Plumbers, garage mechanics and maintenance crews often have to turn round things that have no flats: steel pipe, couplings and stuck oil filters that are about to be thrown away. They need a light chain pipe wrench that one person can fit in a tight place, pull with one hand and work back and forth. It has to tighten and loosen without coming off the work. It also has to release easily with oily fingers.

The tool lives in damp vans and toolboxes, gets dropped, and sees oil and grit. It should last for years with an occasional wipe of oil. It sells in the middle of the market: cost matters, but a buyer expects a proper tool. We plan 20,000 a year.

We are a hand-tool maker with a press shop, machine shop, heat treatment, forge and plating line. Regular suppliers cover castings, mouldings, bar, strip, wire, standard chain and fasteners.

| Need | Target or limit |
|---|---|
| Steel pipe, outside diameters | 33.7, 48.3, 60.3 and 88.9 mm |
| Filter cans | 74 to 90 mm |
| Torque from a 300 N one-handed pull | at least 65 N m on every size |
| Damage at that pull | no permanent set in any piece |
| Direction | drives both ways without removal |
| Handle swing from level until it grips, 60.3 mm pipe | at most 30° each way |
| Bare pipe needed when gripping, measured along the pipe | at most 25 mm |
| Handle length, end to end | at most 340 mm |
| Mass, complete | at most 0.8 kg |
| Damp storage | no rust that stiffens or weakens the tool |

**Design reasoning**

**What the small pipe does to the loads**

The torque sets the lever. With 300 N, 65 N m needs 217 mm from the hand to the work's centre. I put the hand's centre 260 mm from the nose and make the handle about 302 mm long. The work's centre lies some 18 mm behind the nose on 33.7 mm pipe and 12 mm on 60.3 mm pipe. With the tool level, the levers are therefore about 242 and 248 mm, giving 73 and 74 N m, or 75 N m as a round rating.

The smallest pipe is the hard case. At its surface, 73 N m over a 16.85 mm radius is 4.3 kN, against 2.5 kN on 60.3 mm pipe. The angles of the chain raise that further. I estimate up to 6.6 kN on the pin that closes the loop and 7.5 kN on the pin that anchors it, both on 1 inch pipe and about half on 2 inch. I size for those and will test them.

**A jaw that tightens both ways**

A single gripping pad ahead of the anchor would tighten the loop in one direction only, and the user would have to take the tool off and turn it over. I use two convex toothed pads with a hollow between them. Rocking onto the front pad carries the anchor away from the work; rocking onto the rear pad carries the hooked end away. Both take up the chain, and a harder pull grips harder. On the back stroke the head rocks level, the loop slackens and the teeth slide.

Each pad is an arc of 32 mm radius with ten tooth gaps, 2.5 mm apart and 1.2 mm deep, running straight across the head so that one broach cuts them all.

Separate jaw plates bolted to a bar would allow worn teeth to be replaced. But two 6 mm plates on a 10 mm bar are already 22 mm thick, which leaves little of the 25 mm allowed, and their bolts can work loose. One piece does it in 18 mm, so handle, jaw, anchor and hooks are one.

**Chain and pins**

The loop must be adjustable, and the simplest adjustment is to catch the chain by any of its own pins. Every pin therefore has to stand out on both sides. A standard half-inch roller chain with extended pins is the obvious candidate. Its inner plates sit about 4.7 mm from the middle, and hooks outside its outer plates would bear about 10 mm out. On a 4.45 mm pin at 6.6 kN that is 3,300 × 5.3 / 8.65, about 2,000 MPa, and the pin bends.

A leaf chain has no rollers to make it wide. I lace two 2 mm inner plates between two 1.5 mm outer ones, 7.3 mm over the stack. The hooks start 4 mm from the middle, leaving 0.35 mm beside the plates. The pins are 18 mm long and give each hook 4.7 mm of bearing.

A plain 4.8 mm pin still isn't enough: with an inner link pulling, 3,300 N × 5.35 mm / 10.9 mm³ is about 1,620 MPa. So the pin is thick where the moment is large: a 6.2 mm collar in the inner plates, 5.6 mm steps in the outer ones, and 4.8 mm ends for the hooks. The worst section is now at the collar's shoulder, 3,300 × 4.2 / 17.2, or about 800 MPa, which 42CrMo4 tempered to 40 HRC carries, with a yield of about 1,100 MPa.

The collar is 4.3 mm long. The outer plates are pressed home against it, which leaves the inner ones 0.3 mm of side play. I can't rivet the ends, since they must lie in the hooks, so the press fit alone keeps the outer plates on. Their holes are 5.5 mm, +0.065/0, so even the largest is tight on a ground 5.6 mm step. The inner holes are 6.4 mm and turn freely.

A short pitch gives fine adjustment, but neighbouring plates in one layer must not touch. Eyes of 6.25 mm radius need more than 12.5 mm, so I choose 13.5. With 28 links the tool spans about 27 to 108 mm. One pin changes the diameter by about 4.5 mm on large work, but by up to 7.4 mm on the smallest.

At 7.5 kN the outer plates carry 7,500 / (2 × 1.5 × 7.0), or 357 MPa, beside their holes. Medium carbon steel C45, hardened, carries that alone, but the press fit, up to 0.1 mm on 5.5 mm, already strains the hole past yield. The two together have to be worked out before the fit is released.

**Where the chain turns on the head**

The taut chain bends over the heel and over the nose. If a straight-edged plate rode on a rounded corner, the contact would be a sharp line. I waist the plates to a 10 mm radius and machine two saddles of 8 mm radius that nest in them. The relative radius becomes 40 mm instead of 8, which cuts the pressure by √5. With an estimated 10.2 kN on the heel and 4 mm of plate, 0.418 × √(10,200 × 210,000 / (4 × 40)) gives about 1,530 MPa. The nose, with an estimated 8.7 kN on 3 mm of plate, sees about 1,630 MPa. That is high, but line contact only yields near 1,900 MPa at 40 HRC, so the plates must be that hard too.

The anchor is a 3.8 mm web at the head's mid thickness, straddled by the first outer link, so its pin is in double shear: 3,750 / 24.6, or 152 MPa. The hooks open toward the grip and the chain pulls toward the nose, so tension seats the pin. A beak reaches 1.1 mm past the pin's centre, and its sloping underside guides the pin down. A latch would secure a slack loop better, but it adds a spring and a pivot to get gritty, and a second hand movement at release. I leave it out. A split ring on the last link lets a finger pull the chain tight, or draw the pin back out.

**Making it 20,000 times**

The handle could be cut from 18 mm plate. Leaving the shank that thick adds about 0.25 kg and breaks the mass limit; milling it down wastes steel and time. Drop forging gives a thick head and a 10 mm shank in one blank, and the volume pays for the dies. I part it at mid thickness, with 5° of draft and rounded edges, and sink a panel in each side of the shank.

The shank is narrowest, 15 mm, at x = 96 mm. There the moment is 300 × 164 = 49,200 N mm. With I about 2,100 mm⁴ the stress is about 175 MPa, a sixth of the yield at 40 HRC, so the shank has plenty in reserve. It widens to 26 mm at the end, around a 16 mm hanging hole.

The web, hooks, channel and saddles are milled where fits matter, and both hook seats are cut in one pass so that the pin bears evenly. The pads are broached. Then the handle is hardened to about 40 to 45 HRC, well above steel pipe, polished except on the teeth, plated with nickel and chrome, and baked.

Each wrench takes 28 outer plates, 28 inner plates and 28 pins, so that is 560,000 of each a year. Plates are blanked from strip, with the outer holes shaved for the press fit and the inner ones pierced to size, then hardened and blackened. Pins are cold headed from wire, hardened, tempered, and ground on steps and shoulders. The ring is coiled from spring wire and plated. Nothing is bought finished: standard leaf chain has no standing pin ends.

For assembly, pins are pressed into the lower outer plates, the inner plates are laid over them, and the upper outer plates are pressed down to the collars. The chain is laced in this way from its fourth link on and brought to the handle, where the first three are added, the first closing around the web. Then the ring is wound on, every joint is checked for freedom, and the chain is oiled.

**Check against the brief**

- Pipe and filter sizes: met, with about 27 to 108 mm of range. Four inch pipe, 114.3 mm, does not fit.
- Torque: to be tested. With the work on both pads it is 73 N m on the smallest pipe and more on the others. Rocking onto the rear pad shortens the lever; at that pad's last tooth it would be 210 mm, or 63 N m. The chain stops the work short of that tooth: reaching it takes over 30 mm more chain than lying on both pads, and one pitch, the way past the beak and the joints' play leave less than 20 mm. At 20 mm the lever is still about 222 mm, or 67 N m.
- No permanent set: to be tested. By calculation the pin sees about 800 MPa, and the plates' waists, bent over the saddles, an estimated 850 MPa; at 40 HRC both should hold, so pins and plates must be made that hard. The pressed plate holes have still to be worked out.
- Years of use, and drops: not shown. Fatigue at the pins' sharp shoulders and the pressed plate holes has to be worked out, and drops tested; the shoulders may need a radius.
- Release with oily fingers: to be tested, by the ring.
- Both directions: it drives both ways by rocking from pad to pad, but staying on the work isn't shown. The back stroke slackens the loop, and nothing then holds the pin. If it drops out in tests, the beak must reach further or a latch be added.
- Swing on 60.3 mm pipe: missed narrowly. I estimate 31° one way and 34° the other with the joints' play. A pitch under 12.5 mm would leave less slack on most sizes, but needs smaller eyes. Instead, the hooks, their channel and the nose saddle must move as one away from the work, so that the plates still nest, until this pipe is gripped within 30° each way; how far has to be worked out, and the slack on the other sizes checked again.
- Bare pipe: met, 18 mm over head and pins, which leaves 7 mm for the chain's side play.
- Handle length: met, 302 mm.
- Mass: met, 0.70 kg.
- Damp storage: to be tested. The blackened chain depends on its oil.
- Price: not costed.

Some weak spots remain. The coarse steps on small work leave more slack to rock out. Nothing holds a slack chain in its hooks, which stays open. The outer plates rely on their press fit, so its push-off force must be proved before release and checked in production. And the teeth mark whatever they grip.

**A slack loop**

The model that follows still has the hooks and the nose saddle in their old place. Moving them holds up its release, and the forging dies should wait for that.

design.py (build123d, millimetres) builds the pieces and their assembly, and ends with product, the parts list, where each made piece names the folder of its shop programs. Its other words: bodies: what moves as one, the first standing still; joins: how the copies of a body hold; joints: a tree, each at 0 in the pose drawn; after: joints that move first; holds_by: the pair that keeps a setting, or hand, or load; stops: copies that meet at the end of a range; order: each copy with the way it comes from, and how far; show: about six seconds of the product at work; stands: false if it is held, hung or bolted down; slack: loose by nature, but captive; limp: a chain's hinge; in_place: wound, tied or threaded where it sits; yearly: how many are made in a year; spec: the ratings, loads, sizes and flows of such a product; tolerances: datums, sizes and fits that matter, by piece.

FILE: design.py
"""Chain pipe wrench, 12 inch: a forged handle with a double jaw, and a leaf chain that hooks by its own pins.

It grips 27 to 108 mm, in steps of about 5 (7 on the smallest work), and is rated at 75 N m over the whole range.
 Rocking on either toothed pad draws the loop tight, so it drives both ways."""
from itertools import accumulate
from math import acos, cos, degrees, radians, sin, sqrt, tan

from build123d import *

# Chain
LINKS, PITCH = 28, 13.5
OUTER_T, INNER_T, PLATE_R, WAIST_R = 1.5, 2, 6.25, 10
WAIST_Y = sqrt((PLATE_R + WAIST_R) ** 2 - (PITCH / 2) ** 2)
PIN_D, PIN_L, PIN_LEAD = 4.8, 18, 0.3
STEP_D, STEP_L, STEP_LEAD, COLLAR_D = 5.6, 7, 0.5, 6.2  # against bending, the pin is thicker inside the plates
COLLAR_L = 2 * INNER_T + 0.3  # the outer plates are pressed home on the collar, which leaves the inner ones their side play
OUTER_HOLE, INNER_HOLE = STEP_D - 0.1, COLLAR_D + 0.2  # shaved and tight on the pin; punched and free on it
OUTER_HOLE_OVER = 0.065  # the fit alone keeps an outer plate on, so the largest hole is still tight
RING_R, RING_WIRE = 10, 1.5
RING_TURNS, RING_PITCH = 1.9, RING_WIRE + 0.02  # a close-wound split ring, its second turn

# Handle: x from the nose, y from the shank's axis, z from the parting
LENGTH, HEAD_T, SHANK_T = 301, 18, 10
DRAFT, EDGE_R, CROWN = 5, 1.5, 1
NECK_X, NECK_W, SHANK_X, SHANK_W, END_R = 52, 17, 96, 15, 13
HEAD = [(73, NECK_W / 2, 0), (46, NECK_W / 2, 40), (17, 6, 4), (13.5, 15, 3), (5.5, 15, 6),  # as forged, corners (x, y, radius): back and hooks
        (-1.5, 0, 7), (5, -11.5, 16), (18, -15.5, 3), (24.5, -9.5, 3.5),  # nose, front pad, hollow
        (30.5, -22, 4), (39, -28, 20), (57.5, -33, 8.5), (55.5, -17.5, 3)]  # rear pad, heel, and the web's edge
EYE_X, EYE_D, EYE_DRAFT, EYE_R = LENGTH - END_R, 16, 5, 1
PANEL_X, PANEL_RIM, PANEL_END_R, PANEL_R = 88, 4, 14, 2.5
PANEL_TOP, PANEL_FLOOR, PANEL_SLOPE = 5.2, 3.4, 30
ANCHOR, RECESS_R, RECESS_SLOPE = Vector(NECK_X, -11), 6.5, 35
RECESS_FILLET, WEB_STOCK = 3, 1  # as forged
WEB_T, POCKET_W, POCKET_WAY = 3.8, 14, -45  # the web between the first two plates
SADDLE_R, SADDLE_ARC = 8, 100  # the taut chain turns on two saddles, which nest in the waists of its plates
HEEL, NOSE = Vector(46.5, -21.5), Vector(7.5, -5.5)  # their centres; the one in the nose keeps the pins off the hooks' fronts
SEAT, SEAT_D = Vector(11, 9), 5.4
HOOK_LEAN, HOOK_L, BEAK_R = 40, 3, 0.8  # a round beak reaches over the pin, and its underside leads the pin down into the seat
RAMP, RAMP_L, RAMP_R = 8, 6, 25  # the lead into the seat from the back
CHANNEL_W, FLOOR_R, FLOOR_ARC = 8, 150, 19  # for the plates, between the hooks
PADS, PAD_R = [Vector(24.5, 17.5), Vector(52.5, 3.5)], 32  # centres and radius of the toothed arcs
TOOTH_GAPS, FIRST_TOOTH, TOOTH_STEP, TOOTH_DEPTH = 10, 222, 4.5, 1.2  # on each pad; degrees round its centre

# How the chain lies: the heading of each link, from the anchor on
LOOP = [-40, -80, -93, -112, -129, -150, -177, -186, -211, -220, -237, -246, -271, -278, -310, -317]
NOSE_LINK, TAIL = -364, [-348, -352, -353, -356, -358, -358, -358, -357, -355, -346, -353]
RING_WAY, RING_LEAN, RING_RISE = 38, 18, 9


def polar(radius, angle):
    return Vector(radius * cos(radians(angle)), radius * sin(radians(angle)))


def tooth_outline():
    """What is cut from the jaw: crests and roots in turn along both pads, and two corners in front of them."""
    teeth = [pad + polar(PAD_R - TOOTH_DEPTH * (k % 2), FIRST_TOOTH + k * TOOTH_STEP / 2) for pad in PADS for k in range(2 * TOOTH_GAPS + 1)]
    return [*teeth, teeth[-1] - (0, HEAD_T), teeth[0] - (HEAD_T, 0)]


def shank_section(x, width, thickness, crown):
    """The upper half of the neck or shank at x, with flat or crowned sides."""
    foot, top = (width / 2, 0), (width / 2 - thickness / 2 * tan(radians(DRAFT)) - crown, thickness / 2)
    with BuildSketch(Plane.YZ.offset(x)) as sketch:
        with BuildLine():
            TangentArc(foot, top, tangent=polar(1, 90 + DRAFT)) if crown else Line(foot, top)
            mirror(about=Plane.YZ)
            Line(top, (-top[0], top[1]))
            Line(foot, (-foot[0], 0))
        make_face()
        fillet(sketch.vertices().group_by(Axis.Y)[-1], EDGE_R)
    return sketch.sketch


def half_forging():
    """The handle above the parting, as forged."""
    with BuildPart() as part:
        # Head, cut back where the neck takes over
        with BuildSketch() as head:
            Polygon(*[(x, y) for x, y, _ in HEAD], align=None)
            for x, y, radius in HEAD[1:]:
                fillet(head.vertices().sort_by_distance((x, y))[0], radius)
        extrude(amount=HEAD_T / 2)
        draft(part.faces().filter_by(Plane.XY, reverse=True), Plane.XY, DRAFT)
        fillet(part.edges().group_by(Axis.Z)[-1], EDGE_R)
        with Locations((NECK_X, EDGE_R - NECK_W / 2)):
            Box(SHANK_X - NECK_X, NECK_W, HEAD_T, align=Align.MIN, mode=Mode.SUBTRACT)
        # Neck, sweeping down to the tapered shank and its round end
        loft([shank_section(NECK_X + (SHANK_X - NECK_X) * f, SHANK_W + (NECK_W - SHANK_W) * (1 - f) ** 2,
                            SHANK_T + (HEAD_T - SHANK_T) * (1 - f) ** 2, CROWN * f) for f in (0, 0.5, 1)])
        end = shank_section(EYE_X, 2 * END_R, SHANK_T, CROWN)
        loft([shank_section(SHANK_X, SHANK_W, SHANK_T, CROWN), end])
        revolve(split(end, Plane.XZ, mode=Mode.PRIVATE), Axis((EYE_X, 0, 0), (0, 0, 1)), 180)
        # Sunken panel
        with BuildSketch(Plane((0, 0, PANEL_TOP), (1, 0, 0), (0, 0, -1))) as panel:
            near, far = SHANK_W / 2 - PANEL_RIM, END_R - PANEL_RIM
            Polygon((PANEL_X, -near), (EYE_X, -far), (EYE_X, far), (PANEL_X, near), align=None)
            with Locations((EYE_X, 0)):
                Circle(PANEL_END_R, mode=Mode.SUBTRACT)
            fillet(panel.vertices(), PANEL_R)
        extrude(amount=PANEL_TOP - PANEL_FLOOR, taper=PANEL_SLOPE, mode=Mode.SUBTRACT)
        fillet(part.edges(Select.LAST).group_by(Axis.Z)[0], EDGE_R)
        # Hanging hole
        with Locations((EYE_X, 0, SHANK_T / 2)):
            Cone(EYE_D / 2, EYE_D / 2 + SHANK_T * tan(radians(EYE_DRAFT)), SHANK_T, mode=Mode.SUBTRACT)
        fillet(part.edges(Select.LAST).sort_by(Axis.Z)[-1], EYE_R)
        # Anchor recess
        floor = ANCHOR + (0, 0, WEB_T / 2 + WEB_STOCK)
        with BuildSketch(Plane(floor, (1, 0, 0), (0, -1, 0))) as recess:
            Polygon((0, 0), (RECESS_R, 0), (RECESS_R + HEAD_T * tan(radians(RECESS_SLOPE)), HEAD_T), (0, HEAD_T), align=None)
            fillet(recess.vertices().sort_by_distance((RECESS_R, 0))[0], RECESS_FILLET)
        revolve(axis=Axis(floor, (0, 0, 1)), mode=Mode.SUBTRACT)
    return part.part


def hook_line():
    """The milled edge of the hooks: beak, underside, seat, and the ramp that runs out along the back."""
    with BuildLine() as line:
        seat = CenterArc(SEAT, SEAT_D / 2, 90 + HOOK_LEAN, 180 - RAMP - HOOK_LEAN)
        under = PolarLine(seat @ 0, HOOK_L, HOOK_LEAN)
        beak = JernArc(under @ 1, under % 1, BEAK_R, 90)
        PolarLine(beak @ 1, RAMP_L, HOOK_LEAN + 90)
        ramp = PolarLine(seat @ 1, RAMP_L, -RAMP)
        JernArc(ramp @ 1, ramp % 1, RAMP_R, 4 * RAMP)
    return line.wire()


def channel_line():
    with BuildLine() as line:
        saddle = CenterArc(NOSE, SADDLE_R, 90 + SADDLE_ARC, -SADDLE_ARC)
        JernArc(saddle @ 1, saddle % 1, FLOOR_R, FLOOR_ARC)
    return line.wire()


def heel_line():
    with BuildLine() as line:
        saddle = CenterArc(HEEL, SADDLE_R, -SADDLE_ARC, SADDLE_ARC)
        JernArc(saddle @ 1, saddle % 1, POCKET_W / 2, -SADDLE_ARC / 2)
    return line.wire()


def make_handle():
    with BuildPart() as part:
        add(half_forging())
        # Pocket for the first plate
        with BuildSketch(Plane.XY.offset(WEB_T / 2)), Locations(ANCHOR + polar(PITCH / 2, POCKET_WAY)):
            SlotCenterToCenter(PITCH, POCKET_W, rotation=POCKET_WAY)
        extrude(amount=HEAD_T, mode=Mode.SUBTRACT)
        mirror(about=Plane.XY)  # the underside
        with Locations(ANCHOR):
            Hole(INNER_HOLE / 2)
        # Hooks, the channel between them, and the heel's saddle
        for edge, way, width in ((hook_line(), 90, HEAD_T), (channel_line(), 120, CHANNEL_W), (heel_line(), -50, HEAD_T)):
            with BuildSketch():
                with BuildLine():
                    add(edge)
                    Polyline(edge @ 0, edge @ 0 + polar(2 * HEAD_T, way), edge @ 1 + polar(2 * HEAD_T, way), edge @ 1)
                make_face()
            extrude(amount=width / 2, both=True, mode=Mode.SUBTRACT)
        # Teeth, sharp across the whole jaw
        with BuildSketch():
            Polygon(*tooth_outline(), align=None)
        extrude(amount=HEAD_T / 2, both=True, mode=Mode.SUBTRACT)
    return part.part


def link_plate(thickness, hole):
    with BuildPart() as part:
        with BuildSketch():
            Rectangle(PITCH, 2 * WAIST_Y * PLATE_R / (PLATE_R + WAIST_R))
            with GridLocations(0, 2 * WAIST_Y, 1, 2):
                Circle(WAIST_R, mode=Mode.SUBTRACT)
            with GridLocations(PITCH, 0, 2, 1):
                Circle(PLATE_R)
                Circle(hole / 2, mode=Mode.SUBTRACT)
        extrude(amount=thickness)
    return part.part


def make_outer_plate():
    return link_plate(OUTER_T, OUTER_HOLE)


def make_inner_plate():
    return link_plate(INNER_T, INNER_HOLE)


def pin_profile(stock=0):
    """Radius and height from end to end, with stock on the steps and the collar's shoulders."""
    half = [(0, PIN_L / 2), (PIN_D / 2 - PIN_LEAD, PIN_L / 2), (PIN_D / 2, PIN_L / 2 - PIN_LEAD), (PIN_D / 2, STEP_L / 2 + STEP_LEAD),
            (STEP_D / 2 + stock, STEP_L / 2 - stock), (STEP_D / 2 + stock, COLLAR_L / 2 + stock), (COLLAR_D / 2, COLLAR_L / 2 + stock)]
    return [(r, -z) for r, z in half] + half[::-1]


def make_pin():
    with BuildPart() as part:
        with BuildSketch(Plane.XZ):
            Polygon(*pin_profile(), align=None)
        revolve()
    return part.part


def make_ring():
    with BuildPart() as part:
        with BuildLine():
            coil = Helix(RING_PITCH, RING_PITCH * RING_TURNS, RING_R, center=(0, 0, -RING_PITCH * RING_TURNS / 2))
        with BuildSketch(Plane(coil @ 0, z_dir=coil % 0)):
            Circle(RING_WIRE / 2)
        sweep(is_frenet=True)
    return part.part


def pin_places(headings):
    return list(accumulate((polar(PITCH, h) for h in headings), initial=ANCHOR))


def laid(loop, hooked_at, nose_link, tail):
    """The headings of all links, with the loop eased until the hooked pin is at its place."""
    for _ in range(20):
        gap = hooked_at - pin_places([*loop, nose_link])[-1]
        loop = [loop[0], *(h + degrees(gap.dot(polar(1, h + 90)) / PITCH / len(loop)) for h in loop[1:])]
    return [*loop, nose_link, *tail, *tail[-1:] * LINKS][:LINKS]


POSE = laid(LOOP, SEAT - ((SEAT_D - PIN_D) / 2, 0), NOSE_LINK, TAIL)
MID = Vector(0, 0, HEAD_T / 2)
AT = [p + MID for p in pin_places(POSE)]
LINK_AT = [Pos((a + b) / 2) * Rot(0, 0, h) for a, b, h in zip(AT, AT[1:], POSE)]
RING_AT = Pos(AT[-1]) * Rot(0, 0, RING_WAY) * Rot(90 - RING_LEAN, 0, RING_RISE) * Pos(RING_R, 0) * Rot(0, 0, -180 * RING_TURNS)

if __name__ == "__main__":
    handle, outer, inner, pin, ring = make_handle(), make_outer_plate(), make_inner_plate(), make_pin(), make_ring()
    assembly = Compound(children=[
        Location(MID) * handle,  # Handle-1
        *[at * Pos(0, 0, z) * outer for at in LINK_AT[::2] for z in (-COLLAR_L / 2 - OUTER_T, COLLAR_L / 2)],  # Outer plate
        *[at * Pos(0, 0, z) * inner for at in LINK_AT[1::2] for z in (-INNER_T, 0)],  # Inner plate
        *[Location(at) * pin for at in AT[:-1]],  # Pin
        RING_AT * ring,  # Ring-1
    ])

UP, DOWN = [0, 0, 1], [0, 0, -1]
ANCHOR_SWING = [-9, 16]  # from the heel to the neck
LINK_BEND = int(2 * degrees(acos(PLATE_R / PITCH)))  # until the eyes on both sides of a pin meet
HOOKED = len(LOOP) + 2  # the number of the pin in the hooks
MOUTH, CLEAR = (SEAT + (4, 1), -395, [-348]), (SEAT + (8, 16), -380, [-345])  # on its way out: that pin, the link before it, the tail
OPEN_LOOP = [LOOP[0], *range(-70, -250, -10), *[-245] * 9]
SMALL_LOOP = [LOOP[0], *range(-90, -319, -19)]  # two pins shorter, for 48 mm pipe
HAND_FORCE, GRIP_X = 300, 260  # 75 N m
HOOK_PULL, ANCHOR_PULL = 6600, 7500  # the most with that force, on 1 inch pipe; about half as much on 2 inch


def plates(link):
    """The lower and the upper plate of a link; odd links are outer ones."""
    return [f"Outer plate-{link}", f"Outer plate-{link + 1}"] if link % 2 else [f"Inner plate-{link - 1}", f"Inner plate-{link}"]


def pins(first, last):
    return [f"Pin-{n}" for n in range(first, last + 1)]


def laced(first, last, its_pins):
    """A length of chain: the pins are pressed into the lower outer plates, the inner plates laid on, and the upper ones pressed home."""
    lower, *upper = [[plates(n)[side] for n in range(first, last + 1) if n % 2 == odd] for odd, side in ((1, 0), (0, 0), (0, 1), (1, 1))]
    return [{"put": lower, "from": DOWN, "travel": PIN_L}, *[{"put": layer, "from": UP, "travel": PIN_L} for layer in (its_pins, *upper)]]


def bends(headings):
    return [b - a for a, b in zip([0, *headings], headings)]


def turns(headings):
    """How far each joint turns to lay the chain so."""
    return {f"pin {n}": round(b - a, 2) for n, (a, b) in enumerate(zip(bends(POSE), bends(headings)), 1)}


def rocked(angle):
    """The small loop, hooked, with the work rolled toward the front or the rear pad."""
    return turns(laid([SMALL_LOOP[0], *(h + angle for h in SMALL_LOOP[1:])], SEAT, NOSE_LINK, [-348]))


product = {
    "name": "Chain pipe wrench, 12 inch",
    "yearly": 20000,
    "pieces": {
        "Handle": {"folder": "handle", "material": "alloy steel 42CrMo4", "finish": "chrome"},
        "Outer plate": {"folder": "outer_plate", "material": "steel C45", "finish": "blackened steel"},
        "Inner plate": {"folder": "inner_plate", "material": "steel C45", "finish": "blackened steel"},
        "Pin": {"folder": "pin", "material": "alloy steel 42CrMo4", "finish": "steel"},
        "Ring": {"folder": "ring", "material": "spring steel", "finish": "nickel"},
    },
    "bodies": {"handle": ["Handle-1"], **{f"link {n}": plates(n) + (pins(n, n + 1) if n % 2 else []) for n in range(1, LINKS + 1)}, "ring": ["Ring-1"]},
    "joins": [[pin, plate, "press"] for n in range(1, LINKS, 2) for pin in pins(n, n + 1) for plate in plates(n)],
    "joints": [
        {"name": "pin 1", "type": "hinge", "on": "handle", "moves": "link 1", "at": AT[0], "axis": UP, "range": ANCHOR_SWING,
         "after": {joint: angle for joint, angle in turns(OPEN_LOOP).items() if joint != "pin 1"}, "holds_by": "hand"},
        *[{"name": f"pin {n + 1}", "type": "hinge", "on": f"link {n}", "moves": f"link {n + 1}", "at": AT[n], "axis": UP,
           "range": [-LINK_BEND - bend, LINK_BEND - bend], "limp": True} for n, bend in enumerate(bends(POSE)) if n],
        {"name": "ring", "type": "hinge", "on": f"link {LINKS}", "moves": "ring", "at": AT[-1], "axis": UP, "slack": True},
    ],
    "stops": [{"joint": "pin 1", "at": angle, "between": [plate, "Handle-1"]} for angle, plate in zip(ANCHOR_SWING, ("Inner plate-2", "Outer plate-2"))],
    "order": [
        {"put": ["Handle-1"]},
        {"group": "chain", "steps": laced(4, LINKS, pins(5, LINKS))},
        {"put": ["@chain"], "path": [polar(PIN_D, HOOK_LEAN - 5), polar(PITCH, 70), [0, 0, 2 * HEAD_T]]},
        *laced(1, 3, pins(1, 4)),
        {"put": ["Ring-1"], "in_place": "threaded"},
    ],
    "show": [
        {"move": turns(laid(LOOP, *MOUTH)), "seconds": 0.4},
        {"move": turns(laid(LOOP, *CLEAR)), "seconds": 0.4},
        {"move": turns([-25, *OPEN_LOOP[1:]]), "seconds": 1},
        {"move": turns(laid(SMALL_LOOP, *CLEAR)), "seconds": 1.1},
        {"move": turns(laid(SMALL_LOOP, *MOUTH)), "seconds": 0.4},
        {"move": rocked(0), "seconds": 0.4},
        *[{"move": rocked(angle), "seconds": 0.2, "steady": True} for angle in (-6, -12, -18, -12, -6, 0, 6, 12, 18, 12, 6, 0)],
    ],
    "stands": False,  # it is held in the hand
    "tolerances": {"Outer plate": {"features": [{"at": [side * PITCH / 2, 0, OUTER_T / 2], "size": [0, OUTER_HOLE_OVER]} for side in (-1, 1)]}},
    "spec": {"grams": 700, "loads": [{"on": "Handle-1", "newtons": HAND_FORCE, "way": [0, 1, 0], "at": MID + (GRIP_X, 0)},
                                     {"on": f"Pin-{HOOKED}", "newtons": HOOK_PULL, "way": polar(-1, NOSE_LINK)},
                                     {"on": "Pin-1", "newtons": ANCHOR_PULL, "way": polar(1, LOOP[0] + ANCHOR_SWING[0])}]},
}
